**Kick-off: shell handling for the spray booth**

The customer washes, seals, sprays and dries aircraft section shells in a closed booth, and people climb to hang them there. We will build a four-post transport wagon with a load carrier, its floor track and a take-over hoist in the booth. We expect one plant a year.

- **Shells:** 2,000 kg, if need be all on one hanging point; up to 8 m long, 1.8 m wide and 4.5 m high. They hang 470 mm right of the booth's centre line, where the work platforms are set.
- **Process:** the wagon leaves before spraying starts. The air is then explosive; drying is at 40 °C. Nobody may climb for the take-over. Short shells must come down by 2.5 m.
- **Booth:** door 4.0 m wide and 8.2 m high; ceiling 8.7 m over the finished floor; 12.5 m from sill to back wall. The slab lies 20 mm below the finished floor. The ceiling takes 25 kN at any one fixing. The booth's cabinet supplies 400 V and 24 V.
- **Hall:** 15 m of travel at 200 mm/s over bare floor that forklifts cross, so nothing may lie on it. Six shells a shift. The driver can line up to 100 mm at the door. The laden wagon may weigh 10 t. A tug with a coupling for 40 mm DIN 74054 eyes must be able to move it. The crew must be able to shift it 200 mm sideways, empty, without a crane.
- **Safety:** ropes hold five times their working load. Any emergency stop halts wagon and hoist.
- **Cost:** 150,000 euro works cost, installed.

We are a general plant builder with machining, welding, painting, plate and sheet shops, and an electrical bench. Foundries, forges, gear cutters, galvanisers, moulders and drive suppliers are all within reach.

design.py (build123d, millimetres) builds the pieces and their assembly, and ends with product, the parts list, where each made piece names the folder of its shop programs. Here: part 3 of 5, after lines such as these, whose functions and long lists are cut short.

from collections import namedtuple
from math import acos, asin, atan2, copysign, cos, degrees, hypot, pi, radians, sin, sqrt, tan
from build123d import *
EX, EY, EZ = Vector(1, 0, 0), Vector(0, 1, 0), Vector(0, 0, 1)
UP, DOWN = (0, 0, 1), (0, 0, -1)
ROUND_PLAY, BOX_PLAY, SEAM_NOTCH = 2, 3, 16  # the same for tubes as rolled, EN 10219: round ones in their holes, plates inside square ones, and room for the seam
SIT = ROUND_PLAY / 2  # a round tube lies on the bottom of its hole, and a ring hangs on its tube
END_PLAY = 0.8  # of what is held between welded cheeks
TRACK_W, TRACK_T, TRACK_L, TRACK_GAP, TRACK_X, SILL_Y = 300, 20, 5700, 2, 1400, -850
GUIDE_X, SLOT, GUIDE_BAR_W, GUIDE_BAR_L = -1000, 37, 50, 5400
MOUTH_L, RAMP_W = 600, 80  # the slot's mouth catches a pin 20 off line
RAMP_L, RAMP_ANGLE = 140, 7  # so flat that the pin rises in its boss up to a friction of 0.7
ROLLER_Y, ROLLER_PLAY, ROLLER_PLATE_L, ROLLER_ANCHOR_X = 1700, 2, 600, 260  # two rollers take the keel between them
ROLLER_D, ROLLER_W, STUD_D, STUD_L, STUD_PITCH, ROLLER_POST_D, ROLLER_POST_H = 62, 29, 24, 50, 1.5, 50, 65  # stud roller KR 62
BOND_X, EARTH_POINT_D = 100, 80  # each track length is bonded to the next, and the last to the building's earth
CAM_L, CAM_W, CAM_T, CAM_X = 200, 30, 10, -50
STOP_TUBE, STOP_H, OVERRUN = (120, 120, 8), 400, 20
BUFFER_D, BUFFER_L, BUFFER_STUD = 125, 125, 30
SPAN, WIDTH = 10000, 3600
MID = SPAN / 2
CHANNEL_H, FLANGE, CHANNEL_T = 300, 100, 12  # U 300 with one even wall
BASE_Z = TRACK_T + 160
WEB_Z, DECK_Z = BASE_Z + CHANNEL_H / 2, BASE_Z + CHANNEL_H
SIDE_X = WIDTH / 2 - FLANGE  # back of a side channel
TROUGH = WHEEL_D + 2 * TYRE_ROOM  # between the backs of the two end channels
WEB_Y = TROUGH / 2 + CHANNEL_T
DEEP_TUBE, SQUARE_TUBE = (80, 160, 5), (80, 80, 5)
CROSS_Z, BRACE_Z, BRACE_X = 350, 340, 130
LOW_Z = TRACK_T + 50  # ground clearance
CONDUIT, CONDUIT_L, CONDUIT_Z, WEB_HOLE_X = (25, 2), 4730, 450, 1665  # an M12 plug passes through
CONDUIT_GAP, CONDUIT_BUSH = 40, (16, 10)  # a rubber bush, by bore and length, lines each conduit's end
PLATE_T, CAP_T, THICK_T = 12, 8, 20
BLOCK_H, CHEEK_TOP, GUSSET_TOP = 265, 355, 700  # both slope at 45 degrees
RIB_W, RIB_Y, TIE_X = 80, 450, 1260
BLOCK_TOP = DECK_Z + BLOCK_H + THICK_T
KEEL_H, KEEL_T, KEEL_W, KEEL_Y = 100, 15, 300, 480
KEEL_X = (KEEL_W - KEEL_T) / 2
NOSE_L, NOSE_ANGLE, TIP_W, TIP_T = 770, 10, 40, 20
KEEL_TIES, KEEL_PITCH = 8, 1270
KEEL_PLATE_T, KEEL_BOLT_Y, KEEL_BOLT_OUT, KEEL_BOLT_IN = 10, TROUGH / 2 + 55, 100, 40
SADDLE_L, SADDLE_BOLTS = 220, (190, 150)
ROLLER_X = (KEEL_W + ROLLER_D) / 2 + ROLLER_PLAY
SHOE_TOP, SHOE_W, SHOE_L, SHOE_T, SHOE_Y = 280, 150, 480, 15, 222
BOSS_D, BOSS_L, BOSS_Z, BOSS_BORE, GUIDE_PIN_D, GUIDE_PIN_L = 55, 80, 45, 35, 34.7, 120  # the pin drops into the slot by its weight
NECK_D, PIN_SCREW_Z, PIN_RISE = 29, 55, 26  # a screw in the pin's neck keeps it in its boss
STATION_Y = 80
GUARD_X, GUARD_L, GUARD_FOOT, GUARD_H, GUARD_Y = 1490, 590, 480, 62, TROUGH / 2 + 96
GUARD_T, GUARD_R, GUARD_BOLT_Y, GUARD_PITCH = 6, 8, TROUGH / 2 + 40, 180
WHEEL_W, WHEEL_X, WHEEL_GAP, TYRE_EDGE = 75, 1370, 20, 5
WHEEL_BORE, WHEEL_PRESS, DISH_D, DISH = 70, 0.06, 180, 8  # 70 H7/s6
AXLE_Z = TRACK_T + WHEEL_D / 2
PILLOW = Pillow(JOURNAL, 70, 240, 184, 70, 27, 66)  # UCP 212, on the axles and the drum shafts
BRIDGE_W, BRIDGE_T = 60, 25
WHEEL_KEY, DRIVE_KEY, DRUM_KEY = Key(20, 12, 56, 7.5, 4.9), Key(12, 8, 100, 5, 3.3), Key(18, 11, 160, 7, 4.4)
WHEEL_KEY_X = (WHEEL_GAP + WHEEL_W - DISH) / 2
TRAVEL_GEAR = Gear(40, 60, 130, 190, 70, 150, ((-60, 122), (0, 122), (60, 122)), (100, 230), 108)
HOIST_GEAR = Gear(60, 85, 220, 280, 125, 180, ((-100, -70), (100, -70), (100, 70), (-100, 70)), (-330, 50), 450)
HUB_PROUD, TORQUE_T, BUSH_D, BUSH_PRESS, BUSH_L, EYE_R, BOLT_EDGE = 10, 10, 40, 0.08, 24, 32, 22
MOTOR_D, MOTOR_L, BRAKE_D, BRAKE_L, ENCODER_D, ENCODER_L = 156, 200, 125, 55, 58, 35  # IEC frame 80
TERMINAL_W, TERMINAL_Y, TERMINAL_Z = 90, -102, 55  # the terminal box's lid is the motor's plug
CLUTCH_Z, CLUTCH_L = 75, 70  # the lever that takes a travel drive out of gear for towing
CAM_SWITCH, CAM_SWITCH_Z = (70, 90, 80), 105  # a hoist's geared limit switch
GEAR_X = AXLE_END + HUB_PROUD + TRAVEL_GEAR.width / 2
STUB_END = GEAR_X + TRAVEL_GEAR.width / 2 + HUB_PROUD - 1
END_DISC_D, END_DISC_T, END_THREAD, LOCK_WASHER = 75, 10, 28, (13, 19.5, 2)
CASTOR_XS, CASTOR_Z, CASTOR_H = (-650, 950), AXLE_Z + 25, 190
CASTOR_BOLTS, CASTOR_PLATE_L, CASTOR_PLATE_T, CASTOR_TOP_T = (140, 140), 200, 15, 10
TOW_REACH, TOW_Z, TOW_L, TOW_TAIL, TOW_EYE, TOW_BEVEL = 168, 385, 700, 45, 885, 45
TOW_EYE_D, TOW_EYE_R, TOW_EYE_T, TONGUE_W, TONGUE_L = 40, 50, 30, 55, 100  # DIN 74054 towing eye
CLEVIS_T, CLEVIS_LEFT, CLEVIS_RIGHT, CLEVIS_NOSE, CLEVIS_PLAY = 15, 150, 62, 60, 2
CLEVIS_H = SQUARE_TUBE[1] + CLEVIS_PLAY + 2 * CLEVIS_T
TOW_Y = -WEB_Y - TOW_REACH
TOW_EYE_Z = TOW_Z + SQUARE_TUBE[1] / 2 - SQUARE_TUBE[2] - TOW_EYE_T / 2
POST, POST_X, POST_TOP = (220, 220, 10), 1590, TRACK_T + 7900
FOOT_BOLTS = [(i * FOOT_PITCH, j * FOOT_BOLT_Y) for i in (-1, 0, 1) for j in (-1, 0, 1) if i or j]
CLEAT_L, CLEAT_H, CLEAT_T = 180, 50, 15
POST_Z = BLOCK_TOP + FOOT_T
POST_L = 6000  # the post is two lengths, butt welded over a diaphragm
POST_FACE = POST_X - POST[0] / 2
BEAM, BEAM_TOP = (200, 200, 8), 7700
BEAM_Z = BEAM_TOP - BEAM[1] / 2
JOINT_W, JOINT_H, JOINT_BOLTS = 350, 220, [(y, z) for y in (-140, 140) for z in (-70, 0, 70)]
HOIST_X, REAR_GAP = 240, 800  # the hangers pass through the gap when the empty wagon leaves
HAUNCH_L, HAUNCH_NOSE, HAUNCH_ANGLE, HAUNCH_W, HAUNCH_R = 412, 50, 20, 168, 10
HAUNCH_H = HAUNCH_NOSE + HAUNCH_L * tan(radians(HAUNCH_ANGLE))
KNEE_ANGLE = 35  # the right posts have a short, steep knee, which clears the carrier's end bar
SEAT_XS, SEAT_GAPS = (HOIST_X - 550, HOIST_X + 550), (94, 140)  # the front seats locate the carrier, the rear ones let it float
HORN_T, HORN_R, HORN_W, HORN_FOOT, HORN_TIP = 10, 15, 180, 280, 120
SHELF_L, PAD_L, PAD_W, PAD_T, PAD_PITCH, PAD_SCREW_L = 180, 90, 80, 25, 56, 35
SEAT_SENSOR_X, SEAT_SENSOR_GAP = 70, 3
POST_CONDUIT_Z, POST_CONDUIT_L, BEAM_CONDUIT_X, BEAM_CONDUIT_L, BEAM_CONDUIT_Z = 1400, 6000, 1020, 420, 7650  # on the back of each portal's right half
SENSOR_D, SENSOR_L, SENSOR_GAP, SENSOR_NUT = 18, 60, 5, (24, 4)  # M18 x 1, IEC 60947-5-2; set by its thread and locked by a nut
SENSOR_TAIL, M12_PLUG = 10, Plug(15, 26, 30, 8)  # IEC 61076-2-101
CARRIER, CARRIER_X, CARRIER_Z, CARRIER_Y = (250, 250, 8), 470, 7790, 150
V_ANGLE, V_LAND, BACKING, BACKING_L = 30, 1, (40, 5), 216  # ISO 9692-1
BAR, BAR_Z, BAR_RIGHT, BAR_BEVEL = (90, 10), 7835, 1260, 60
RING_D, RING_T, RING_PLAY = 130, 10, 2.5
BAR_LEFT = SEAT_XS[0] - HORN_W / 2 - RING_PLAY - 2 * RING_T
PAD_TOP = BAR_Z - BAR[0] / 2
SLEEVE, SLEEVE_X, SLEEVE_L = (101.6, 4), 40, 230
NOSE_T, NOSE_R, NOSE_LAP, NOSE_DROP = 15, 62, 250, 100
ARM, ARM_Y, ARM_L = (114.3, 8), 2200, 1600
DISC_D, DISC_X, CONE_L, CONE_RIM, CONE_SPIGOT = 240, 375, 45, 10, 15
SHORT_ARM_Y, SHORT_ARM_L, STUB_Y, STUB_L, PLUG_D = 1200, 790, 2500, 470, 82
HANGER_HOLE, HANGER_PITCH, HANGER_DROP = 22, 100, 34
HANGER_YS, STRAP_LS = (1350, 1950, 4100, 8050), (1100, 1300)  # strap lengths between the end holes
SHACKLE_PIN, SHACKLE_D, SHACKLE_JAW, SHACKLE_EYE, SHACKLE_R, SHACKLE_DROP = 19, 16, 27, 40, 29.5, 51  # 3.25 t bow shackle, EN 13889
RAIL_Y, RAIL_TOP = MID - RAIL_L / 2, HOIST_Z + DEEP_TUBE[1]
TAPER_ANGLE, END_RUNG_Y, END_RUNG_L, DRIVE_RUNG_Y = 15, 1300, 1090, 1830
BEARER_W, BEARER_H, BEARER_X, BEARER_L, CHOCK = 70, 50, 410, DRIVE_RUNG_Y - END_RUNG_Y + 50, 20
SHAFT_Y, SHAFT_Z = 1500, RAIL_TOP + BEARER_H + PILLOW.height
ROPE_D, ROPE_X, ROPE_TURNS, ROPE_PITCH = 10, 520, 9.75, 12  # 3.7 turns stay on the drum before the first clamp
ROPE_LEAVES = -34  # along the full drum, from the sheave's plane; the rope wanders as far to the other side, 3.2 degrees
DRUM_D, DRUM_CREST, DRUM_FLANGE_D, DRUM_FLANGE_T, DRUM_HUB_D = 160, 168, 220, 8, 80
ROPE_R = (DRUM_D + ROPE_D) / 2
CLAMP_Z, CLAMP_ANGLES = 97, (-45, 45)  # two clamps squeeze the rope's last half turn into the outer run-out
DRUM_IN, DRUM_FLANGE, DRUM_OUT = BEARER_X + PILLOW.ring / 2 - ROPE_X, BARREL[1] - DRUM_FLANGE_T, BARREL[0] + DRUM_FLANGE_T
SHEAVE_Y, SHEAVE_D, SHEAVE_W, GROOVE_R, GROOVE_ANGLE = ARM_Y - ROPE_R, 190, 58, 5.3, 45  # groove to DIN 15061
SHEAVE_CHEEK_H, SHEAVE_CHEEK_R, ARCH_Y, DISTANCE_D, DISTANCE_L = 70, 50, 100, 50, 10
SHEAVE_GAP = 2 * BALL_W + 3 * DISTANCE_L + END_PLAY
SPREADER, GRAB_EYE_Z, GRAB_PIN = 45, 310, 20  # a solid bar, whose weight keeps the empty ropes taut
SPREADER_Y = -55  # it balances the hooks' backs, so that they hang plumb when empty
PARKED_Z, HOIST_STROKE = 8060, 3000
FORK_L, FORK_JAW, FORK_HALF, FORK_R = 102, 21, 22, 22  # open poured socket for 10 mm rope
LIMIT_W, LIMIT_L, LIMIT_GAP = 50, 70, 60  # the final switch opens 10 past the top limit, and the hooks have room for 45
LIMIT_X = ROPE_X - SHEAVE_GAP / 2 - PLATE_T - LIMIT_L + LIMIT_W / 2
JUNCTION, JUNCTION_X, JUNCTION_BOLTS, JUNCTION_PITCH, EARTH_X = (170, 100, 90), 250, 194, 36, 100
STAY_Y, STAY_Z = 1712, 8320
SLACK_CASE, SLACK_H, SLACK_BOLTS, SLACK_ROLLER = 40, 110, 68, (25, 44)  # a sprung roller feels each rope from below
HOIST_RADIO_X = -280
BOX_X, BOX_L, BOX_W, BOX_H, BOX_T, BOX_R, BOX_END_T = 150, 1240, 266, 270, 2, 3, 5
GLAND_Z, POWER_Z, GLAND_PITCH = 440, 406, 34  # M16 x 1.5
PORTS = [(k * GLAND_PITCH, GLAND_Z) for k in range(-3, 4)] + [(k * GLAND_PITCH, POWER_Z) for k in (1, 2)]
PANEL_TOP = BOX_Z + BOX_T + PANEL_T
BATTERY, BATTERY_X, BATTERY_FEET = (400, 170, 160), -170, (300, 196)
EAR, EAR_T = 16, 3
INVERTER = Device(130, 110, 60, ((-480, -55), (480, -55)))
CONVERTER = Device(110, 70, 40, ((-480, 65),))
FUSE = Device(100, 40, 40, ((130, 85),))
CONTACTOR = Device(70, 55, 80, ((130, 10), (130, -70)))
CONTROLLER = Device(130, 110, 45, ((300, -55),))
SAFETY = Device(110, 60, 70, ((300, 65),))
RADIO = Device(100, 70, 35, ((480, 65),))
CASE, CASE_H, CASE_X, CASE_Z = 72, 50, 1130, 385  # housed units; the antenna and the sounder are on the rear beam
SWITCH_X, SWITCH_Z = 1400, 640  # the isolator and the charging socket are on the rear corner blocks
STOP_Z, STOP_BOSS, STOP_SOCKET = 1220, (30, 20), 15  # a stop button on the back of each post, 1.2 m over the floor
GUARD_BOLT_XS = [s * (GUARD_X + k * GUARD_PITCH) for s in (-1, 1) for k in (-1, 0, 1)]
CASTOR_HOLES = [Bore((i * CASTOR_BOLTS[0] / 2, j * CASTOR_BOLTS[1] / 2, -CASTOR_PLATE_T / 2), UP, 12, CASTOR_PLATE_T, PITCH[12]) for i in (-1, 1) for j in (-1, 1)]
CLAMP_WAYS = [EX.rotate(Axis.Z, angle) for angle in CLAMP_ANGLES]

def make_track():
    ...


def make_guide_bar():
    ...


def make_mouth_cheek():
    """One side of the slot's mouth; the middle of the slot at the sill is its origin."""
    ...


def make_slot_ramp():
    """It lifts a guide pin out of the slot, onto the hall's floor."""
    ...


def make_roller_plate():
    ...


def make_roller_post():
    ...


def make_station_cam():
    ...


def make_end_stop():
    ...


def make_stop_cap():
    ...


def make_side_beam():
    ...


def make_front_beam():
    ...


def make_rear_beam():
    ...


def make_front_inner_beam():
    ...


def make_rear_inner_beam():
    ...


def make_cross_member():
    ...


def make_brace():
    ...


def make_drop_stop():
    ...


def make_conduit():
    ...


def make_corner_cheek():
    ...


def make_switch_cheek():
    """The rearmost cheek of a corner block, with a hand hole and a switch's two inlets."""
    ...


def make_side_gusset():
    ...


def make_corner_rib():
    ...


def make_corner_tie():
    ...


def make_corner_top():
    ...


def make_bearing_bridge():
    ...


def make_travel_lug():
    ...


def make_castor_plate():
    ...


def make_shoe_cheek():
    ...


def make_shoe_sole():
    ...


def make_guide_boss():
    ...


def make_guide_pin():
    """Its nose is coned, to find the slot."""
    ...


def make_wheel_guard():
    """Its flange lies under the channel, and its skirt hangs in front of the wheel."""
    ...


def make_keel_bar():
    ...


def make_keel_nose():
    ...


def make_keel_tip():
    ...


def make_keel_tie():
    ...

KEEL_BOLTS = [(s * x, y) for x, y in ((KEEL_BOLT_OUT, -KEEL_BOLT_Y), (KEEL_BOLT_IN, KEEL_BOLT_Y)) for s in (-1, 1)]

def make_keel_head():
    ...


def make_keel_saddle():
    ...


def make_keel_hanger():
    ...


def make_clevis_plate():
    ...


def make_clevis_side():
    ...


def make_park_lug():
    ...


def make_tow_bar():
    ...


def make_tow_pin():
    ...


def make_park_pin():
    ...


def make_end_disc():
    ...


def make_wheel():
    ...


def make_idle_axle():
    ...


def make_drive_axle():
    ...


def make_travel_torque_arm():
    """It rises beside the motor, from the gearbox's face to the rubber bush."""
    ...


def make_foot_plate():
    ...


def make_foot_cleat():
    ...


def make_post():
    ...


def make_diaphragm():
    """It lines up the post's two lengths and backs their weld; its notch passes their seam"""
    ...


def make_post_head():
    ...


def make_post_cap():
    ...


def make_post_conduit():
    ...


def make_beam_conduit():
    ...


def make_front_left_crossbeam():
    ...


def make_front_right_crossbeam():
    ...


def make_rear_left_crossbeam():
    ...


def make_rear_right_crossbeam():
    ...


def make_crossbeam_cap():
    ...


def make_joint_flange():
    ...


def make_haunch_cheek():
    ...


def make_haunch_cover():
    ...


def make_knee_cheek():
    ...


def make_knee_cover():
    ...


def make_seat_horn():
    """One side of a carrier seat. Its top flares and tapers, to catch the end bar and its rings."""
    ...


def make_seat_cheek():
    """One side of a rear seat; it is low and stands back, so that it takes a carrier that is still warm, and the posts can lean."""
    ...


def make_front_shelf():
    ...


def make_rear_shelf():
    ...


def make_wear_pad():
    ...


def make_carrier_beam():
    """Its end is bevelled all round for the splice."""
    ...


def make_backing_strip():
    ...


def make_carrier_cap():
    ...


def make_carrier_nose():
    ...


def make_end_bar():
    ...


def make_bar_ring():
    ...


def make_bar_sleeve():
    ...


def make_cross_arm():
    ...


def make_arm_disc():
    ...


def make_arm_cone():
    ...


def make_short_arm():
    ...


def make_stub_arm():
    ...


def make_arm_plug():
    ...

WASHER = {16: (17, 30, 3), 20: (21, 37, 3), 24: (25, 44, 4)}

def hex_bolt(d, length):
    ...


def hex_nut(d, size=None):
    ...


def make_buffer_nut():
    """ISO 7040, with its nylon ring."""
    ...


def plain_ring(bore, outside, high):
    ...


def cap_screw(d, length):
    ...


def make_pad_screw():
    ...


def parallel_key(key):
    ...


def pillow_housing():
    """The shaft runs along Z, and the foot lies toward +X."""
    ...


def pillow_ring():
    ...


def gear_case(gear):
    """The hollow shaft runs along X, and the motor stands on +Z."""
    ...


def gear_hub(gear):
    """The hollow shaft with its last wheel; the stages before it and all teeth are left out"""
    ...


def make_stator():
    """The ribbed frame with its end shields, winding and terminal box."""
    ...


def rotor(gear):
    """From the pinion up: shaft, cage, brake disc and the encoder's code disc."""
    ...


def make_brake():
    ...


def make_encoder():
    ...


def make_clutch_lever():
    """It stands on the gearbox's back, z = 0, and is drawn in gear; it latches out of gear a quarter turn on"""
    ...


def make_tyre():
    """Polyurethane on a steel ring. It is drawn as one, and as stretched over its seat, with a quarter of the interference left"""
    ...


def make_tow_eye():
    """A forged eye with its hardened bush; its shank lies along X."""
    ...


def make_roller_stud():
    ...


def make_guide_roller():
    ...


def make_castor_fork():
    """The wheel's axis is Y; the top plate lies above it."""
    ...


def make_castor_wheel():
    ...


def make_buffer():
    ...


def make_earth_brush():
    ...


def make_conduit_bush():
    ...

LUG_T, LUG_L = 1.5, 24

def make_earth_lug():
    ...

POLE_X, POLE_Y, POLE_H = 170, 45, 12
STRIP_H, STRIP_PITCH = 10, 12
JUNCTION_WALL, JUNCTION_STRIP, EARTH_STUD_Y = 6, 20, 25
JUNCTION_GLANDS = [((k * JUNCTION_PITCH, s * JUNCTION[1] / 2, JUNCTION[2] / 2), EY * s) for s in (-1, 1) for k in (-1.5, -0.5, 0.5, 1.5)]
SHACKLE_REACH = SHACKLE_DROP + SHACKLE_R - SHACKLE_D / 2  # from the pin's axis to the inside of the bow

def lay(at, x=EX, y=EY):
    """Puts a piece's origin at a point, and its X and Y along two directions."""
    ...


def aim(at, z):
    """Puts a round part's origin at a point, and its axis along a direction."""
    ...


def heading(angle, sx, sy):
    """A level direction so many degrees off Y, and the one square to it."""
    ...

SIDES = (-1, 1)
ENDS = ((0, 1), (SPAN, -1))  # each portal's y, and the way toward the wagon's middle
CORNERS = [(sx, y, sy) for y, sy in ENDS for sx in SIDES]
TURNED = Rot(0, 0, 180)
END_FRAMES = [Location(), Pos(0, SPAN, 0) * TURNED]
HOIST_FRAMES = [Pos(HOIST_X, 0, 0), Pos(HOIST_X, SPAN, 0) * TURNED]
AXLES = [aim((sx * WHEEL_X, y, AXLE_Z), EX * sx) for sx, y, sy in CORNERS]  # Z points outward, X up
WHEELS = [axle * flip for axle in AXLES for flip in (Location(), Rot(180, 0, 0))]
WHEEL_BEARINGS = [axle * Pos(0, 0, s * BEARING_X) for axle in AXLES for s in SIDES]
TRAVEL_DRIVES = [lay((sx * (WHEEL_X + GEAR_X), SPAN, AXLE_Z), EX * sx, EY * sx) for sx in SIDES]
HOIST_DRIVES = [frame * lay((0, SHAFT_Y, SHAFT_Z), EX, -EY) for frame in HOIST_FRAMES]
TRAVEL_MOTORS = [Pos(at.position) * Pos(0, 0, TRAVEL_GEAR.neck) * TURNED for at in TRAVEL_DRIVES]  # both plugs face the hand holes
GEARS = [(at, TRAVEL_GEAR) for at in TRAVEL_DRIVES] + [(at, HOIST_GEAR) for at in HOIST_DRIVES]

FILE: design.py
ARM_WAYS = (1, -1, 1, 1)  # the right travel drive's torque arm is turned over, away from the hand hole
TORQUE_ARMS = [at * lay((-(gear.width + TORQUE_T) / 2, 0, 0), EY * way, EZ) for (at, gear), way in zip(GEARS, ARM_WAYS)]
BUSHES = [at * Pos(-(gear.width + TORQUE_T + BUSH_L) / 2, way * gear.eye[0], gear.eye[1]) for (at, gear), way in zip(GEARS, ARM_WAYS)]  # the face that bears on the lug
DRUM_BEARINGS = [frame * lay((s * BEARER_X, SHAFT_Y, SHAFT_Z), -EZ, EY) for frame in HOIST_FRAMES for s in SIDES]
DRUMS = [at * aim((s * ROPE_X, 0, 0), EX * s) for at in HOIST_DRIVES for s in SIDES]
CLAMPS = [at * lay(way * DRUM_CREST / 2 + EZ * CLAMP_Z, EZ, way.cross(EZ)) for at in DRUMS for way in CLAMP_WAYS]
SHEAVES = [frame * aim((s * ROPE_X, SHEAVE_Y, SHAFT_Z), EX * s) for frame in HOIST_FRAMES for s in SIDES]
SHEAVE_BEARINGS = [at * aim((0, 0, s * DISTANCE_L / 2), EZ * s) for at in SHEAVES for s in SIDES]
GRABS = [Pos(HOIST_X + s * sy * ROPE_X, y + sy * ARM_Y, PARKED_Z) for y, sy in ENDS for s in SIDES]
CASTORS = [Pos(x, y, CASTOR_Z) for y, sy in ENDS for x in CASTOR_XS]
SEATS = [Pos(x, y, 0) for y, sy in ENDS for x in SEAT_XS]
SEAT_SIDES = [at * lay((0, s * SEAT_GAPS[k // 2] / 2, BEAM_TOP), EX * -s, EZ) for k, at in enumerate(SEATS) for s in SIDES]
SHELVES = [at * Pos(0, 0, PAD_TOP - PAD_T - THICK_T / 2) for at in SEATS]
FEET = [Pos(sx * POST_X, y, 0) for sx, y, sy in CORNERS]
CHEEKS = [((y, s), lay((sx * SIDE_X, y + s * (TROUGH + PLATE_T) / 2, DECK_Z), EX * -sx, EZ)) for sx, y, sy in CORNERS for s in SIDES]
KEEL_JOINTS = [(frame * Pos(x, y, BASE_Z), CHANNEL_T) for frame in END_FRAMES for x, y in KEEL_BOLTS] + [
    (Pos(i * SADDLE_BOLTS[0] / 2, MID + j * SADDLE_BOLTS[1] / 2, BASE_Z), KEEL_PLATE_T) for j in SIDES for i in SIDES]
NOSE_Y = KEEL_Y - NOSE_L * cos(radians(NOSE_ANGLE))
CLEVIS_Z = TOW_Z + CLEVIS_PLAY / 2
STOP_Y = SPAN + WEB_Y + BUFFER_L + OVERRUN + STOP_TUBE[0] / 2
CONDUIT_X = SIDE_X - CONDUIT[0] / 2
PANEL = Pos(BOX_X, SPAN, PANEL_TOP)
JUNCTIONS = [frame * Pos(JUNCTION_X, DRIVE_RUNG_Y, RAIL_TOP) for frame in HOIST_FRAMES]
LIMIT_Z = PARKED_Z + GRAB_EYE_Z + SPREADER / 2 + LIMIT_GAP
LIMITS = [Pos(HOIST_X + sy * LIMIT_X, y + sy * ARM_Y + SPREADER_Y, LIMIT_Z) for y, sy in ENDS]
STATIONS = [Pos(GUIDE_X + CAM_X, SPAN + s * STATION_Y, 0) for s in SIDES]
BUFFER_NUTS = [aim((s * WHEEL_X, SPAN + TROUGH / 2, WEB_Z), -EY) for s in SIDES]
CASE_INLETS = [(s * CASE_X, CASE_Z) for s in SIDES] + [(s * SWITCH_X + k * GLAND_PITCH / 2, SWITCH_Z) for s in SIDES for k in SIDES]
CASES = [aim((s * x, SPAN + WEB_Y, z), EY) for x, z in ((CASE_X, CASE_Z), (SWITCH_X, SWITCH_Z)) for s in SIDES]
STOPS = [at * aim((0, POST[0] / 2, STOP_Z), EY) for at in FEET]
POST_CONDUIT_Y, BEAM_CONDUIT_Y = (POST[0] + CONDUIT[0]) / 2, (BEAM[0] + CONDUIT[0]) / 2
CONDUITS = [lay((CONDUIT_X, MID - sy * CONDUIT_GAP / 2, CONDUIT_Z), EY * -sy, EX) for y, sy in ENDS]
POST_CONDUITS = [lay((POST_X, y + POST_CONDUIT_Y, POST_CONDUIT_Z), EZ) for y, sy in ENDS]
BEAM_CONDUITS = [Pos(BEAM_CONDUIT_X, y + BEAM_CONDUIT_Y, BEAM_CONDUIT_Z) for y, sy in ENDS]
CONDUIT_ENDS = [at * aim((x, 0, 0), way) for places, length in ((CONDUITS, CONDUIT_L), (POST_CONDUITS, POST_CONDUIT_L), (BEAM_CONDUITS, BEAM_CONDUIT_L))
                for at in places for x, way in ((0, -EX), (length, EX))]
PLUG_Z = PAD_TOP - SEAT_SENSOR_GAP - SENSOR_L + M12_PLUG.grip
ROLLERS = [Pos(s * ROLLER_X, ROLLER_Y, TRACK_T + ROLLER_POST_H) for s in SIDES]
TRACK_JOINT, TRACK_END = SILL_Y + TRACK_L + TRACK_GAP / 2, SILL_Y + 2 * TRACK_L + TRACK_GAP
TRACK_EDGES = [s * TRACK_X + TRACK_W / 2 for s in SIDES]
BONDS = [lay((x, y, TRACK_T / 2), EY * way, EZ * way) for x in TRACK_EDGES
         for y, way in ((TRACK_JOINT - TRACK_GAP / 2 - BOND_X, 1), (TRACK_JOINT + TRACK_GAP / 2 + BOND_X, -1), (TRACK_END - BOND_X, 1))]
SLACK_SWITCHES = [frame * Pos(s * ROPE_X, DRIVE_RUNG_Y, RAIL_TOP) for frame in HOIST_FRAMES for s in SIDES]
HOIST_RADIOS = [frame * Pos(HOIST_RADIO_X, DRIVE_RUNG_Y, RAIL_TOP) for frame in HOIST_FRAMES]
STAYS = [frame * lay((0, STAY_Y, STAY_Z), EY, -EX) for frame in HOIST_FRAMES]
EARTH_LUGS = [frame * Pos(EARTH_X, DRIVE_RUNG_Y, RAIL_TOP) * TURNED for frame in HOIST_FRAMES]
BOX_PORTS = {(s, (y, z)): aim((BOX_X + s * (BOX_L / 2 + BOX_END_T), SPAN + y, z), EX * s) for s in SIDES for y, z in PORTS}
PIN_PLAY = (HANGER_HOLE - SHACKLE_PIN) / 2
HANGER_Z = CARRIER_Z - CARRIER[1] / 2 - HANGER_DROP - PIN_PLAY
HANGERS = [Pos(CARRIER_X, y, HANGER_Z) for y in HANGER_YS]
STRAPS = list(zip([at * Pos(0, 0, -2 * SHACKLE_REACH - PIN_PLAY) for at in HANGERS], (STRAP_LS[0], *STRAP_LS)))
STRAP_ENDS = [at * Pos(0, 0, -length - PIN_PLAY) for at, length in STRAPS]
CROSSED = lay((0, 0, -2 * SHACKLE_REACH), EY, EX)  # a second shackle hangs in the first, bow in bow
SHACKLES = [at * link for tops in (HANGERS, [at * Rot(0, 0, 90) for at in STRAP_ENDS]) for link in (Location(), CROSSED) for at in tops]

EARTH_GREEN = "#8fb31d plastic"
COPIES = {}


def put(name, part, places):
    """The copies of a piece at its places."""
    COPIES[name] = [place * part for place in places]
    return COPIES[name]


def copy_names(*pieces, only=None):
    """The names of all copies of these pieces, or of those with the given numbers."""
    return [f"{piece}-{k}" for piece in pieces for k in only or range(1, len(COPIES[piece]) + 1)]


def share(k, of, *pieces):
    """The copies of these pieces that belong to the k-th of several like groups."""
    return [name for piece in pieces for name in copy_names(piece)[k * len(COPIES[piece]) // of:(k + 1) * len(COPIES[piece]) // of]]


def joined(how, piece, *others):
    """A join wherever a copy of the piece meets a copy of one of the others."""
    boxes = {name: shape.bounding_box(optimal=False) for kind in (piece, *others) for name, shape in zip(copy_names(kind), COPIES[kind])}

    def meet(a, b):
        return all(lo <= high + 0.6 and low <= hi + 0.6 for lo, hi, low, high in zip(a.min, a.max, b.min, b.max))

    return [[a, b, how] for a in copy_names(piece) for other in others for b in copy_names(other) if (other != piece or a < b) and meet(boxes[a], boxes[b])]


def one_by_one(names, way=UP, travel=300):
    """A step for each copy; way is where it comes from, or a list of ways that repeats."""
    ways = way if isinstance(way, list) else [way]
    return [{"put": [name], "from": list(ways[k % len(ways)]), "travel": travel} for k, name in enumerate(names)]


def together(names, way=UP, travel=300):
    """One step for copies that don't touch; with a list of ways, a step for each."""
    ways = way if isinstance(way, list) else [way]
    return [{"put": names[k::len(ways)], "from": list(w), "travel": travel} for k, w in enumerate(ways)]


def round_about(names, *moves):
    """One step for copies that come in round a corner; the moves count from their place outward."""
    return [{"put": names, "path": [list(move) for move in moves]}]


def cable(d, body, corners, frame=Location(), finish="black rubber"):
    """A cable laid straight between corners, which are rounded to four diameters."""
    points = [(frame * Pos(*corner)).position for corner in corners]
    through = [(points[0], points[1] - points[0])]
    for a, b, c in zip(points, points[1:], points[2:]):
        before, after = (b - a).normalized(), (c - b).normalized()
        back = 4 * d * tan(radians(before.get_angle(after)) / 2)
        through += [(b - before * back, before), (b + after * back, after)]
    through.append((points[-1], points[-1] - points[-2]))
    return {"d": d, "finish": finish, "through": [[body, list(p), list(way.normalized())] for p, way in through]}


def pole(device, k, way):
    """A terminal on the strip of the k-th such device; ways count from the strip's middle, and y from the rear portal."""
    x, y = device.places[k]
    return BOX_X + x + way * STRIP_PITCH, y, PANEL_TOP + device.h + STRIP_H


def past_battery(a, x, z):
    """The corners that take a wire from a terminal toward x along the nearer wall, so that the battery lifts out."""
    left, right = (BOX_X + BATTERY_X + s * (BATTERY[0] / 2 + EAR) for s in SIDES)
    y = copysign(BOX_W / 2 - EAR, a[1])
    return [(min(right, a[0]), y, z), (left, y, z)] if x < left < a[0] else []


def wire(d, a, b, level, colour):
    """A wire in the control box, between two terminals."""
    z = PANEL_TOP + level
    return cable(d, "wagon", [a, (*a[:2], z), *past_battery(a, b[0], z), (*b[:2], z), b], Pos(0, SPAN, 0), colour + " plastic")


def lead(d, start, side, port, onward, finish="black rubber"):
    """A cable from a terminal, out through a gland of the control box, and on."""
    x, (y, z) = BOX_X + side * (BOX_L / 2 - 35), PORTS[port]
    return cable(d, "wagon", [start, (*start[:2], z), *past_battery(start, x, z), (x, y, z), *onward(y)], Pos(0, SPAN, 0), finish)

def wagon_cables():
    plus, minus = ((BOX_X + BATTERY_X + POLE_X, s * POLE_Y, PANEL_TOP + BATTERY[2] + POLE_H) for s in (1, -1))
    motor_x, motor_z = WHEEL_X + GEAR_X, AXLE_Z + TRAVEL_GEAR.neck
    plug_z, brake_z, encoder_z = motor_z + TERMINAL_Z, motor_z + MOTOR_L + BRAKE_L / 2, motor_z + MOTOR_L + BRAKE_L + ENCODER_L / 2

    def to_case(s):
        return lambda y: [(s * (CASE_X - 45), y, GLAND_Z), (s * CASE_X, y, CASE_Z), (s * CASE_X, WEB_Y, CASE_Z)]

    def to_switch(s, inlet):
        x = s * (SWITCH_X + inlet * GLAND_PITCH / 2)
        return lambda y: [(s * 1170, y, POWER_Z), (s * 1250, y + 50, POWER_Z), (x, y + 50, POWER_Z), (x, 105, SWITCH_Z), (x, WEB_Y, SWITCH_Z)]

    def to_button(x, y):
        return [(x, y, STOP_Z), (x, y + POST[0] / 2 - STOP_BOSS[1], STOP_Z)]

    cables = [wire(6, plus, pole(FUSE, 0, -3), 205, "red"), lead(6, pole(FUSE, 0, -1), -1, 8, to_switch(-1, -1), "red plastic"),
              lead(6, pole(CONTACTOR, 0, 2), -1, 7, to_switch(-1, 1), "red plastic"), wire(6, pole(CONTACTOR, 0, -2), pole(CONTACTOR, 1, -2), 125, "red"),
              lead(6, pole(FUSE, 0, 3), 1, 8, to_switch(1, -1), "red plastic"),
              cable(6, "wagon", [minus, (*minus[:2], GLAND_Z - 15), (BOX_X + 250, PORTS[7][0], GLAND_Z - 15), (BOX_X + 500, *PORTS[7]), *to_switch(1, 1)(PORTS[7][0])],
                    Pos(0, SPAN, 0), "black plastic"),
              wire(3, pole(CONTACTOR, 0, 2), pole(FUSE, 0, 2), 135, "red"), wire(3, pole(FUSE, 0, 1), pole(CONVERTER, 0, 3), 178, "red"), wire(3, minus, pole(CONVERTER, 0, 2), 195, "black"),
              wire(4, pole(SAFETY, 0, -4), pole(CONVERTER, 0, 0), 186, "blue"), wire(4, pole(SAFETY, 0, 0), pole(CONTROLLER, 0, 0), 105, "blue"),
              wire(4, pole(RADIO, 0, -2), pole(CONTROLLER, 0, 2), 95, "blue"), *[wire(4, pole(SAFETY, 0, k - 3), pole(CONTACTOR, k, 0), 115, "blue") for k in (0, 1)],
              wire(4, pole(RADIO, 0, -3), pole(SAFETY, 0, 2), 125, "yellow"), wire(4, pole(RADIO, 0, 0), pole(CONTROLLER, 0, 3), 80, "purple"),
              lead(6, pole(CONTROLLER, 0, -5), -1, 6, to_case(-1)), lead(6, pole(RADIO, 0, 2), 1, 6, to_case(1))]
    for k, s in enumerate(SIDES):
        cables += [
            wire(6, pole(CONTACTOR, 1, 2), pole(INVERTER, k, -4 * s), 205, "red"), wire(6, minus, pole(INVERTER, k, -3 * s), 240, "black"),
            wire(4, pole(CONTROLLER, 0, s), pole(INVERTER, k, -s), 186, "purple"),
            lead(10, pole(INVERTER, k, s), s, 5, lambda y: [(s * 1440, y, GLAND_Z), (s * 1510, -TERMINAL_Y, plug_z), (s * (motor_x - TERMINAL_W / 2), -TERMINAL_Y, plug_z)], "orange plastic"),
            lead(6, pole(INVERTER, k, 3 * s), s, 3, lambda y: [(s * WHEEL_X, y, GLAND_Z), (s * WHEEL_X, y, brake_z), (s * (motor_x - BRAKE_D / 2), 0, brake_z)]),
            lead(6, pole(INVERTER, k, 4 * s), s, 4, lambda y: [
                (s * 1340, y, GLAND_Z), (s * 1340, y, encoder_z), (s * 1480, 0, encoder_z), (s * (motor_x - ENCODER_D / 2), 0, encoder_z)], "green plastic"),
            lead(6, pole(SAFETY, 0, 2 + s), s, 2, lambda y: [
                (s * 1330, y, GLAND_Z), (s * 1330, y, encoder_z + 70), (s * POST_X, 0, encoder_z + 70), *to_button(s * POST_X, 0)], "yellow plastic")]
    for k, s in enumerate(SIDES):
        x = GUIDE_X + CAM_X
        cables.append(lead(5, pole(CONTROLLER, 0, k - 4), -1, k, lambda y: [(x + 200, y, GLAND_Z), (x, s * STATION_Y, BASE_Z + 60), (x, s * STATION_Y, TRACK_T + CAM_T + SENSOR_GAP + SENSOR_L)]))
    mouth, trough_z = MID - CONDUIT_GAP / 2 - CONDUIT_L - 15, CASTOR_Z + CASTOR_H + CASTOR_PLATE_T + 3
    cables += [
        lead(6, pole(SAFETY, 0, 4), 1, 0, lambda y: [
            (1000, y, GLAND_Z), (1100, y, CONDUIT_Z), (WEB_HOLE_X, y, CONDUIT_Z), (WEB_HOLE_X, -WEB_Y - 15, CONDUIT_Z), (CONDUIT_X, -mouth, CONDUIT_Z),
            (CONDUIT_X, mouth - SPAN, CONDUIT_Z), (WEB_HOLE_X, WEB_Y + 15 - SPAN, CONDUIT_Z), (WEB_HOLE_X, 70 - SPAN, CONDUIT_Z), (POST_X + 8, -SPAN, CONDUIT_Z),
            *to_button(POST_X + 8, -SPAN)], "yellow plastic"),
        cable(6, "wagon", [*to_button(POST_X - 8, 0)[::-1], (POST_X - 8, 0, trough_z), (-POST_X, 0, trough_z), *to_button(-POST_X, 0)], finish="yellow plastic")]
    x, z = BEAM_CONDUIT_X - 55, PLUG_Z - M12_PLUG.h + M12_PLUG.d / 2
    seat_lead = [(SEAT_XS[1] + SEAT_SENSOR_X + M12_PLUG.l, 0, z), (x, 0, z), (x, BEAM_CONDUIT_Y, z), (x, BEAM_CONDUIT_Y, BEAM_CONDUIT_Z), (POST_FACE - 30, BEAM_CONDUIT_Y, BEAM_CONDUIT_Z),
                 (POST_FACE + 10, POST_CONDUIT_Y, BEAM_CONDUIT_Z), (POST_X, POST_CONDUIT_Y, BEAM_CONDUIT_Z), (POST_X, POST_CONDUIT_Y, STOP_Z + CASE / 2 + STOP_SOCKET)]
    return cables + [cable(5, "wagon", seat_lead, Pos(0, y, 0)) for y, sy in ENDS]


def track_cables():
    cables, z, reach = [], TRACK_T / 2, BOND_X + TRACK_GAP / 2 - LUG_L
    for edge in TRACK_EDGES:
        x = edge + 3
        joint = [(x + out, TRACK_JOINT + s * y, z) for s, y, out in ((-1, reach, 0), (-1, reach / 2, 0), (1, 0, 20), (1, reach / 2, 0), (1, reach, 0))]
        earth = [(x, TRACK_END - BOND_X + LUG_L, z), (x, TRACK_END, z), (edge + EARTH_POINT_D / 2, TRACK_END, z)]
        cables += [cable(5, "booth", run, finish=EARTH_GREEN) for run in (joint, earth)]
    return cables


def hoist_cables():
    """All leads stay above the frame's underside, but for two that drop behind the motor, 100 beside the carrier."""
    motor_z, top, cables = SHAFT_Z - HOIST_GEAR.neck, SHAFT_Z + ROPE_R, []
    z, plug, behind = RAIL_TOP + JUNCTION[2] / 2, (SHAFT_Y - TERMINAL_Y, motor_z - TERMINAL_Z), DRIVE_RUNG_Y + JUNCTION[1]
    xs = [JUNCTION_X + at[0] for at, out in JUNCTION_GLANDS]

    def down(k, y, low, d):
        return [(xs[k], y, z), (0, y, z), (0, y, low), (0, SHAFT_Y + d / 2, low)]

    def along(k, y, x, case):
        return [(xs[k], y, z), (x, y, z - 15), (x, DRIVE_RUNG_Y + case / 2, z - 15)]

    for frame, end, ropes, limit_y in zip(HOIST_FRAMES, ("front", "rear"), ((1, 2), (3, 4)), (ARM_Y + SPREADER_Y, ARM_Y - SPREADER_Y)):
        leads = [(6, "green plastic", down(0, STAY_Y + JUNCTION_PITCH / 2, motor_z - MOTOR_L - BRAKE_L - ENCODER_L / 2, ENCODER_D)),
                 (6, "black rubber", down(1, STAY_Y - JUNCTION_PITCH / 2, motor_z - MOTOR_L - BRAKE_L / 2, BRAKE_D)),
                 (9, "orange plastic", [(xs[2], plug[0], z), (xs[2], *plug), (TERMINAL_W / 2, *plug)]),
                 (6, "yellow plastic", [(xs[3], SHAFT_Y, z), (xs[1], SHAFT_Y, SHAFT_Z - CAM_SWITCH_Z), (HOIST_GEAR.width / 2 + CAM_SWITCH[0], SHAFT_Y, SHAFT_Z - CAM_SWITCH_Z)]),
                 (5, "purple plastic", along(4, behind, HOIST_RADIO_X, CASE)),
                 (5, "yellow plastic", along(5, behind + 15, -ROPE_X, SLACK_CASE)),
                 (5, "black rubber", [(xs[6], behind + 30, z), (xs[6], behind + 30, z + 90), (xs[6], limit_y, z + 90), (LIMIT_X, limit_y, z + 70), (LIMIT_X, limit_y, LIMIT_Z + SENSOR_L)]),
                 (5, "yellow plastic", along(7, behind, ROPE_X, SLACK_CASE))]
        for x, (at, out), (d, finish, onward) in zip(xs, JUNCTION_GLANDS, leads):
            cables.append(cable(d, "booth", [(x, DRIVE_RUNG_Y + out.Y * JUNCTION_STRIP / 2, z), *onward], frame, finish))
        x, y = JUNCTION_X - JUNCTION[0] / 2 - EAR, DRIVE_RUNG_Y + EARTH_STUD_Y
        lug = [(EARTH_X - reach, DRIVE_RUNG_Y, RAIL_TOP + 3) for reach in (2 * LUG_L, LUG_L)]
        cables.append(cable(5, "booth", [(x, y, z), (lug[0][0], y, z), *lug], frame, EARTH_GREEN))

        def point(body, at, way):
            return [body, list((frame * Pos(*at)).position), list((frame * Pos(*way)).position - frame.position)]

        for s, rope in zip(SIDES, ropes):
            x = s * ROPE_X
            leaves = x + s * ROPE_LEAVES
            fall = [point("booth", (leaves, SHAFT_Y, top), EY), point("booth", (x, SHEAVE_Y - ROPE_R, top), EY), point("booth", (x, SHEAVE_Y, top), EY),
                    point("booth", (x, SHEAVE_Y + ROPE_R / sqrt(2), SHAFT_Z + ROPE_R / sqrt(2)), (EY - EZ) / sqrt(2)),
                    point("booth", (x, ARM_Y, SHAFT_Z), DOWN), point(f"rope {rope}", (x, ARM_Y, PARKED_Z + GRAB_EYE_Z + FORK_L), DOWN)]
            wound = [point(f"{end} drums", (leaves + s * ROPE_PITCH * a / (2 * pi), SHAFT_Y - ROPE_R * sin(a), SHAFT_Z + ROPE_R * cos(a)), (0, -cos(a), -sin(a)))
                     for a in map(radians, range(0, round(360 * ROPE_TURNS) + 1, 45))]
            cables += [{"d": ROPE_D, "finish": "zinc steel", "through": run} for run in (fall, wound)]
    return cables


if __name__ == "__main__":
    stator, brake, encoder, housing, bearing_ring = make_stator(), make_brake(), make_encoder(), pillow_housing(), pillow_ring()
    assembly = Compound(children=[
        *put("Track", make_track(), [lay((s * TRACK_X, SILL_Y + k * (TRACK_L + TRACK_GAP), TRACK_T / 2), EY, -EX) for k in (0, 1) for s in SIDES]),  # Track
        *put("Guide bar", make_guide_bar(), [lay((GUIDE_X + s * (SLOT + GUIDE_BAR_W) / 2, SILL_Y + MOUTH_L + k * (GUIDE_BAR_L + TRACK_GAP), TRACK_T / 2), EY, -EX) for k in (0, 1) for s in SIDES]),  # Guide bar
        *put("Mouth cheek", make_mouth_cheek(), [lay((GUIDE_X, SILL_Y, TRACK_T / 2), EX * s) for s in SIDES]),  # Mouth cheek
        *put("Slot ramp", make_slot_ramp(), [lay((GUIDE_X, SILL_Y + RAMP_L / 2, 0), EY, -EX)]),  # Slot ramp
        *put("Roller plate", make_roller_plate(), [Pos(0, ROLLER_Y, TRACK_T / 2)]),  # Roller plate
        *put("Roller post", make_roller_post(), [at * Pos(0, 0, -ROLLER_POST_H) for at in ROLLERS]),  # Roller post
        *put("Roller stud", make_roller_stud(), ROLLERS),  # Roller stud
        *put("Guide roller", make_guide_roller(), ROLLERS),  # Guide roller
        *put("Earth point", plain_ring(12, EARTH_POINT_D, TRACK_T), [Pos(x + EARTH_POINT_D, TRACK_END, 0) for x in TRACK_EDGES]),  # Earth point
        *put("Bond lug", make_earth_lug(), BONDS),  # Bond lug
        *put("Bond screw", cap_screw(5, 8), [at * Pos(0, 0, LUG_T) for at in BONDS]),  # Bond screw
        *put("Station cam", make_station_cam(), [lay((GUIDE_X + CAM_X, SPAN, TRACK_T + CAM_T / 2), EY, -EX)]),  # Station cam
        *put("End stop", make_end_stop(), [lay((s * WHEEL_X, STOP_Y, TRACK_T), EZ) for s in SIDES]),  # End stop
        *put("Stop cap", make_stop_cap(), [Pos(s * WHEEL_X, STOP_Y, TRACK_T + STOP_H + CAP_T / 2) for s in SIDES]),  # Stop cap

        *put("Side beam", make_side_beam(), [lay((sx * SIDE_X, MID, WEB_Z), EY * -sy, EZ * -sx * sy) for sx, y, sy in CORNERS]),  # Side beam
        *put("Front beam", make_front_beam(), [lay((0, -TROUGH / 2, WEB_Z), EX, EZ)]),  # Front beam
        *put("Front inner beam", make_front_inner_beam(), [lay((0, TROUGH / 2, WEB_Z), -EX, EZ)]),  # Front inner beam
        *put("Rear inner beam", make_rear_inner_beam(), [lay((0, SPAN - TROUGH / 2, WEB_Z), EX, EZ)]),  # Rear inner beam
        *put("Rear beam", make_rear_beam(), [lay((0, SPAN + TROUGH / 2, WEB_Z), -EX, EZ)]),  # Rear beam
        *put("Cross member", make_cross_member(), [Pos(0, MID, CROSS_Z)]),  # Cross member
        *put("Brace", make_brace(), [lay((sx * (BRACE_X + SIDE_X) / 2, y + sy * (root + way * (SIDE_X - BRACE_X) / 2), BRACE_Z), (sx, sy * way, 0), (-sx, sy * way, 0))
                                     for root, way in ((WEB_Y, 1), (MID - DEEP_TUBE[0] / 2, -1)) for sx, y, sy in CORNERS]),  # Brace
        *put("Drop stop", make_drop_stop(), [aim((s * WHEEL_X, MID, LOW_Z), DOWN) for s in SIDES]),  # Drop stop
        *put("Conduit", make_conduit(), CONDUITS),  # Conduit
        *put("Corner cheek", make_corner_cheek(), [at for (y, s), at in CHEEKS if (y, s) != (SPAN, 1)]),  # Corner cheek
        *put("Switch cheek", make_switch_cheek(), [at for (y, s), at in CHEEKS if (y, s) == (SPAN, 1)]),  # Switch cheek
        *put("Side gusset", make_side_gusset(), [lay((sx * (SIDE_X + PLATE_T / 2), y, DECK_Z), EY * sy, EZ) for sx, y, sy in CORNERS]),  # Side gusset
        *put("Corner rib", make_corner_rib(), [lay((sx * (SIDE_X + PLATE_T + RIB_W / 2), y + sy * RIB_Y, DECK_Z), EZ, EX) for sx, y, sy in CORNERS]),  # Corner rib
        *put("Corner tie", make_corner_tie(), [lay((sx * TIE_X, y, DECK_Z + BLOCK_H / 2), EY, -EX) for sx, y, sy in CORNERS]),  # Corner tie
        *put("Corner top", make_corner_top(), [lay((sx * POST_X, y, BLOCK_TOP - THICK_T / 2), EX * sx, EY * sy) for sx, y, sy in CORNERS]),  # Corner top
        *put("Bearing bridge", make_bearing_bridge(), [at * lay((PILLOW.height + BRIDGE_T / 2, 0, 0), EY, EZ) for at in WHEEL_BEARINGS]),  # Bearing bridge
        *put("Travel lug", make_travel_lug(), [at * lay((-PLATE_T / 2, 0, 0), EY * way, EZ) for at, way in zip(BUSHES[:2], ARM_WAYS)]),  # Travel lug
        *put("Castor plate", make_castor_plate(), [at * Pos(0, 0, CASTOR_H + CASTOR_PLATE_T / 2) for at in CASTORS]),  # Castor plate
        *put("Shoe cheek", make_shoe_cheek(), [lay((GUIDE_X, y + s * SHOE_Y, LOW_Z + SHOE_T), EX, EZ) for y, sy in ENDS for s in SIDES]),  # Shoe cheek
        *put("Shoe sole", make_shoe_sole(), [Pos(GUIDE_X, y, LOW_Z + SHOE_T / 2) for y, sy in ENDS]),  # Shoe sole
        *put("Guide boss", make_guide_boss(), [Pos(GUIDE_X, y, BOSS_Z) for y, sy in ENDS]),  # Guide boss
        *put("Guide pin", make_guide_pin(), [Pos(GUIDE_X, y, BOSS_Z + BOSS_L) for y, sy in ENDS]),  # Guide pin
        *put("Pin screw", cap_screw(6, 12), [aim((GUIDE_X + BOSS_D / 2, y, BOSS_Z + PIN_SCREW_Z), EX) for y, sy in ENDS]),  # Pin screw
        *put("Wheel guard", make_wheel_guard(), [lay((sx * GUARD_X, y + s * WEB_Y, BASE_Z), EX * -s, EY * s) for sx, y, sy in CORNERS for s in SIDES]),  # Wheel guard
        *put("Guard bolt", hex_bolt(12, 20), [aim((x, y + s * GUARD_BOLT_Y, BASE_Z - GUARD_T), DOWN) for y, sy in ENDS for s in SIDES for x in GUARD_BOLT_XS
                                              if (abs(x), y, s) != (GUARD_X, SPAN, 1)]),  # Guard bolt
        *put("Earth brush", make_earth_brush(), [aim((s * GUARD_X, SPAN + GUARD_BOLT_Y, BASE_Z - GUARD_T), DOWN) for s in SIDES]),  # Earth brush
        *put("Buffer", make_buffer(), [aim((s * WHEEL_X, SPAN + WEB_Y, WEB_Z), EY) for s in SIDES]),  # Buffer
        *put("Buffer nut", make_buffer_nut(), BUFFER_NUTS),  # Buffer nut

        *put("Keel bar", make_keel_bar(), [lay((sx * KEEL_X, MID, LOW_Z + KEEL_H / 2), EY * -sy, EX) for sx, y, sy in CORNERS]),  # Keel bar
        *put("Keel nose", make_keel_nose(), [lay((sx * KEEL_X, y + sy * KEEL_Y, LOW_Z + KEEL_H / 2), *heading(NOSE_ANGLE, -sx, -sy)) for sx, y, sy in CORNERS]),  # Keel nose
        *put("Keel tip", make_keel_tip(), [lay((0, y + sy * (NOSE_Y - TIP_T / 2), LOW_Z), EZ, EX) for y, sy in ENDS]),  # Keel tip
        *put("Keel tie", make_keel_tie(), [Pos(0, MID + (k - (KEEL_TIES - 1) / 2) * KEEL_PITCH, LOW_Z + KEEL_H / 2) for k in range(KEEL_TIES)]),  # Keel tie
        *put("Keel head", make_keel_head(), [frame * Pos(0, 0, BASE_Z - KEEL_PLATE_T / 2) for frame in END_FRAMES]),  # Keel head
        *put("Keel saddle", make_keel_saddle(), [Pos(0, MID, BASE_Z + s * KEEL_PLATE_T / 2) for s in SIDES]),  # Keel saddle
        *put("Keel hanger", make_keel_hanger(), [lay((0, MID, BASE_Z + KEEL_PLATE_T), EZ)]),  # Keel hanger
        *put("Keel bolt", hex_bolt(16, 45), [at * aim((0, 0, -KEEL_PLATE_T), DOWN) for at, grip in KEEL_JOINTS]),  # Keel bolt
        *put("Keel washer", plain_ring(*WASHER[16]), [at * Pos(0, 0, grip) for at, grip in KEEL_JOINTS]),  # Keel washer
        *put("Keel nut", hex_nut(16), [at * Pos(0, 0, grip + WASHER[16][2]) for at, grip in KEEL_JOINTS]),  # Keel nut

        *put("Clevis plate", make_clevis_plate(), [Pos(0, TOW_Y, CLEVIS_Z + s * (CLEVIS_H - CLEVIS_T) / 2) for s in SIDES]),  # Clevis plate
        *put("Clevis side", make_clevis_side(), [lay((CLEVIS_RIGHT + PLATE_T / 2, -WEB_Y, CLEVIS_Z), -EY, EZ)]),  # Clevis side
        *put("Park lug", make_park_lug(), [Pos(-TOW_EYE, TOW_Y, TOW_EYE_Z - (TOW_EYE_T + PLATE_T) / 2 - 3)]),  # Park lug
        *put("Tow bar", make_tow_bar(), [Pos(0, TOW_Y, TOW_Z) * TURNED]),  # Tow bar
        *put("Tow eye", make_tow_eye(), [Pos(-TOW_EYE, TOW_Y, TOW_EYE_Z)]),  # Tow eye
        *put("Tow pin", make_tow_pin(), [Pos(0, TOW_Y, CLEVIS_Z + CLEVIS_H / 2)]),  # Tow pin
        *put("Park pin", make_park_pin(), [Pos(-TOW_EYE, TOW_Y, TOW_EYE_Z + TOW_EYE_T / 2)]),  # Park pin

        *put("Wheel", make_wheel(), [at * Pos(0, 0, WHEEL_GAP / 2) for at in WHEELS]),  # Wheel
        *put("Tyre", make_tyre(), [at * Pos(0, 0, WHEEL_GAP / 2) for at in WHEELS]),  # Tyre
        *put("Idle axle", make_idle_axle(), AXLES[:2]),  # Idle axle
        *put("Drive axle", make_drive_axle(), AXLES[2:]),  # Drive axle
        *put("Wheel key", parallel_key(WHEEL_KEY), [at * aim((WHEEL_BORE / 2 - WHEEL_KEY.depth, 0, WHEEL_KEY_X), EX) for at in WHEELS]),  # Wheel key
        *put("Drive key", parallel_key(DRIVE_KEY), [at * Pos(0, 0, TRAVEL_GEAR.bore / 2 - DRIVE_KEY.depth) for at in TRAVEL_DRIVES]),  # Drive key
        *put("Wheel bearing housing", housing, WHEEL_BEARINGS),  # Wheel bearing housing
        *put("Wheel bearing ring", bearing_ring, WHEEL_BEARINGS),  # Wheel bearing ring
        *put("Wheel bearing bolt", hex_bolt(16, 50), [at * aim((PILLOW.height - PILLOW.foot, s * PILLOW.bolts / 2, 0), -EX) for at in WHEEL_BEARINGS for s in SIDES]),  # Wheel bearing bolt
        *put("Travel gear case", gear_case(TRAVEL_GEAR), TRAVEL_DRIVES),  # Travel gear case
        *put("Travel hollow shaft", gear_hub(TRAVEL_GEAR), TRAVEL_DRIVES),  # Travel hollow shaft
        *put("Travel stator", stator, TRAVEL_MOTORS),  # Travel stator
        *put("Travel rotor", rotor(TRAVEL_GEAR), TRAVEL_MOTORS),  # Travel rotor
        *put("Travel brake", brake, [at * Pos(0, 0, MOTOR_L) for at in TRAVEL_MOTORS]),  # Travel brake
        *put("Travel encoder", encoder, [at * Pos(0, 0, MOTOR_L + BRAKE_L) for at in TRAVEL_MOTORS]),  # Travel encoder
        *put("Clutch lever", make_clutch_lever(), [lay(at.position + Vector(0, TRAVEL_GEAR.depth / 2, CLUTCH_Z), -EX, EZ) for at in TRAVEL_DRIVES]),  # Clutch lever
        *put("Travel torque arm", make_travel_torque_arm(), TORQUE_ARMS[:2]),  # Travel torque arm
        *put("Torque arm bolt", hex_bolt(12, 25), [at * aim((-gear.width / 2 - TORQUE_T, y, z), -EX) for at, gear in GEARS for y, z in gear.bolts]),  # Torque arm bolt
        *put("Rubber bush", plain_ring(16, BUSH_D + BUSH_PRESS, BUSH_L), [at * aim((0, 0, 0), EX) for at in BUSHES]),  # Rubber bush
        *put("Bush bolt", hex_bolt(16, 35), [at * aim((-PLATE_T, 0, 0), -EX) for at in BUSHES]),  # Bush bolt
        *put("End disc", make_end_disc(), ends := [at * Pos(0, 0, STUB_END + 1) for at in AXLES[2:]] + [at * Pos(0, 0, DRUM_OUT) for at in DRUMS]
             + [at * aim((0, 0, -SHEAVE_GAP / 2 - PLATE_T - END_PLAY), DOWN) for at in SHEAVES] + [aim((0, TOW_Y, CLEVIS_Z - CLEVIS_H / 2 - END_PLAY), DOWN)]),  # End disc
        *put("Lock washer", plain_ring(*LOCK_WASHER), [at * Pos(0, 0, END_DISC_T) for at in ends]),  # Lock washer
        *put("End bolt", hex_bolt(12, 30), [at * Pos(0, 0, END_DISC_T + LOCK_WASHER[2]) for at in ends]),  # End bolt
        *put("Castor fork", make_castor_fork(), CASTORS),  # Castor fork
        *put("Cross wheel", make_castor_wheel(), [at * Rot(90, 0, 0) for at in CASTORS]),  # Cross wheel
        *put("Castor bolt", hex_bolt(12, 25), [at * aim((*hole.at[:2], CASTOR_H - CASTOR_TOP_T), DOWN) for at in CASTORS for hole in CASTOR_HOLES]),  # Castor bolt

        *put("Foot plate", make_foot_plate(), [at * Pos(0, 0, BLOCK_TOP) for at in FEET]),  # Foot plate
        *put("Foot bolt", hex_bolt(24, 80), [at * Pos(x, y, POST_Z) for at in FEET for x, y in FOOT_BOLTS]),  # Foot bolt
        *put("Foot washer", plain_ring(*WASHER[24]), [at * aim((x, y, BLOCK_TOP - THICK_T), DOWN) for at in FEET for x, y in FOOT_BOLTS]),  # Foot washer
        *put("Foot nut", hex_nut(24), [at * aim((x, y, BLOCK_TOP - THICK_T - WASHER[24][2]), DOWN) for at in FEET for x, y in FOOT_BOLTS]),  # Foot nut
        *put("Foot cleat", make_foot_cleat(), [at * Rot(0, 0, a) * Pos(0, (POST[1] + CLEAT_T) / 2, POST_Z + CLEAT_H / 2) for at in FEET for a in range(0, 360, 90)]),  # Foot cleat
        *put("Post", make_post(), [at * lay((0, 0, POST_Z), EZ) for at in FEET]),  # Post
        *put("Diaphragm", make_diaphragm(), [at * Pos(-BOX_PLAY / 2, 0, POST_Z + POST_L) for at in FEET]),  # Diaphragm
        *put("Post head", make_post_head(), [lay((sx * POST_X, y, POST_Z + POST_L), EZ, EX * -sx) for sx, y, sy in CORNERS]),  # Post head
        *put("Post cap", make_post_cap(), [at * Pos(0, 0, POST_TOP - CAP_T / 2) for at in FEET]),  # Post cap
        *put("Post conduit", make_post_conduit(), POST_CONDUITS),  # Post conduit
        *put("Beam conduit", make_beam_conduit(), BEAM_CONDUITS),  # Beam conduit
        *put("Conduit bush", make_conduit_bush(), CONDUIT_ENDS),  # Conduit bush
        *put("Front left crossbeam", make_front_left_crossbeam(), [Pos(-POST_FACE, 0, BEAM_Z)]),  # Front left crossbeam
        *put("Front right crossbeam", make_front_right_crossbeam(), [Pos(POST_FACE, 0, BEAM_Z) * TURNED]),  # Front right crossbeam
        *put("Rear left crossbeam", make_rear_left_crossbeam(), [Pos(-POST_FACE, SPAN, BEAM_Z)]),  # Rear left crossbeam
        *put("Rear right crossbeam", make_rear_right_crossbeam(), [Pos(POST_FACE, SPAN, BEAM_Z) * TURNED]),  # Rear right crossbeam

        *put("Crossbeam cap", make_crossbeam_cap(), [aim((HOIST_X + s * (REAR_GAP + CAP_T) / 2, SPAN, BEAM_Z), EX) for s in SIDES]),  # Crossbeam cap
        *put("Joint flange", make_joint_flange(), [lay((s * THICK_T / 2, 0, BEAM_Z), EY, EZ) for s in SIDES]),  # Joint flange
        *put("Joint bolt", hex_bolt(20, 70), [aim((-THICK_T, y, BEAM_Z + z), -EX) for y, z in JOINT_BOLTS]),  # Joint bolt
        *put("Joint washer", plain_ring(*WASHER[20]), [aim((THICK_T, y, BEAM_Z + z), EX) for y, z in JOINT_BOLTS]),  # Joint washer
        *put("Joint nut", hex_nut(20), [aim((THICK_T + WASHER[20][2], y, BEAM_Z + z), EX) for y, z in JOINT_BOLTS]),  # Joint nut
        *put("Haunch cheek", make_haunch_cheek(), [lay((-POST_FACE, y + s * (HAUNCH_W - CAP_T) / 2, BEAM_TOP), EX, EZ) for y, sy in ENDS for s in SIDES]),  # Haunch cheek
        *put("Haunch cover", make_haunch_cover(), [Pos(-POST_FACE, y, BEAM_TOP + HAUNCH_H) * Rot(0, 0, -90) * Rot(-HAUNCH_ANGLE, 0, 0) for y, sy in ENDS]),  # Haunch cover
        *put("Knee cheek", make_knee_cheek(), [lay((POST_FACE, y + s * (HAUNCH_W - CAP_T) / 2, BEAM_TOP), -EX, EZ) for y, sy in ENDS for s in SIDES]),  # Knee cheek
        *put("Knee cover", make_knee_cover(), [Pos(POST_FACE, y, BEAM_TOP + HAUNCH_H) * Rot(0, 0, 90) * Rot(-KNEE_ANGLE, 0, 0) for y, sy in ENDS]),  # Knee cover
        *put("Seat horn", make_seat_horn(), SEAT_SIDES[:4]),  # Seat horn
        *put("Seat cheek", make_seat_cheek(), SEAT_SIDES[4:]),  # Seat cheek
        *put("Front shelf", make_front_shelf(), SHELVES[:2]),  # Front shelf
        *put("Rear shelf", make_rear_shelf(), SHELVES[2:]),  # Rear shelf
        *put("Wear pad", make_wear_pad(), [at * Pos(0, 0, PAD_TOP - PAD_T / 2) for at in SEATS]),  # Wear pad
        *put("Pad screw", make_pad_screw(), [at * Pos(s * PAD_PITCH / 2, 0, PAD_TOP - 1.05) for at in SEATS for s in SIDES]),  # Pad screw

        *put("Carrier beam", make_carrier_beam(), [lay((CARRIER_X, y + sy * CARRIER_Y, CARRIER_Z), EY * sy, EX * sy) for y, sy in ENDS]),  # Carrier beam
        *put("Backing strip", make_backing_strip(), [Pos(CARRIER_X, MID, CARRIER_Z) * Rot(0, a, 0) * Pos(0, 0, (CARRIER[1] - BACKING[1]) / 2 - CARRIER[2]) for a in range(0, 360, 90)]),  # Backing strip
        *put("Carrier cap", make_carrier_cap(), [aim((CARRIER_X, y + sy * (CARRIER_Y - CAP_T / 2), CARRIER_Z), EY) for y, sy in ENDS]),  # Carrier cap
        *put("Carrier nose", make_carrier_nose(), [lay((CARRIER_X + sx * (CARRIER[0] + NOSE_T) / 2, y, BAR_Z), EY * sy, EZ) for sx, y, sy in CORNERS]),  # Carrier nose
        *put("End bar", make_end_bar(), [Pos(BAR_LEFT, y, BAR_Z) for y, sy in ENDS]),  # End bar
        *put("Bar ring", make_bar_ring(), [aim((x + s * (half + RING_T / 2), y, BAR_Z - SIT), EX) for y, sy in ENDS
                                           for x, half in ((SEAT_XS[0], HORN_W / 2 + RING_PLAY), (SLEEVE_X + SLEEVE_L / 2, SLEEVE_L / 2)) for s in SIDES]),  # Bar ring
        *put("Bar sleeve", make_bar_sleeve(), [Pos(SLEEVE_X, y, BAR_Z - SIT) for y, sy in ENDS]),  # Bar sleeve
        *put("Cross arm", make_cross_arm(), [Pos(CARRIER_X, y + sy * ARM_Y, CARRIER_Z) for y, sy in ENDS]),  # Cross arm
        *put("Arm disc", make_arm_disc(), [aim((CARRIER_X + sx * DISC_X, y + sy * ARM_Y, CARRIER_Z - SIT), EX) for sx, y, sy in CORNERS]),  # Arm disc
        *put("Arm cone", make_arm_cone(), [aim((CARRIER_X + sx * ARM_L / 2, y + sy * ARM_Y, CARRIER_Z), EX * sx) for sx, y, sy in CORNERS]),  # Arm cone
        *put("Short arm", make_short_arm(), [Pos(CARRIER_X, y + sy * SHORT_ARM_Y, CARRIER_Z) for y, sy in ENDS]),  # Short arm
        *put("Stub arm", make_stub_arm(), [Pos(CARRIER_X, y + sy * STUB_Y, CARRIER_Z) for y, sy in ENDS]),  # Stub arm
        *put("Arm plug", make_arm_plug(), [aim((CARRIER_X + sx * long / 2, y + sy * at, CARRIER_Z), EX * sx) for at, long in ((SHORT_ARM_Y, SHORT_ARM_L), (STUB_Y, STUB_L))
                                           for sx, y, sy in CORNERS]),  # Arm plug
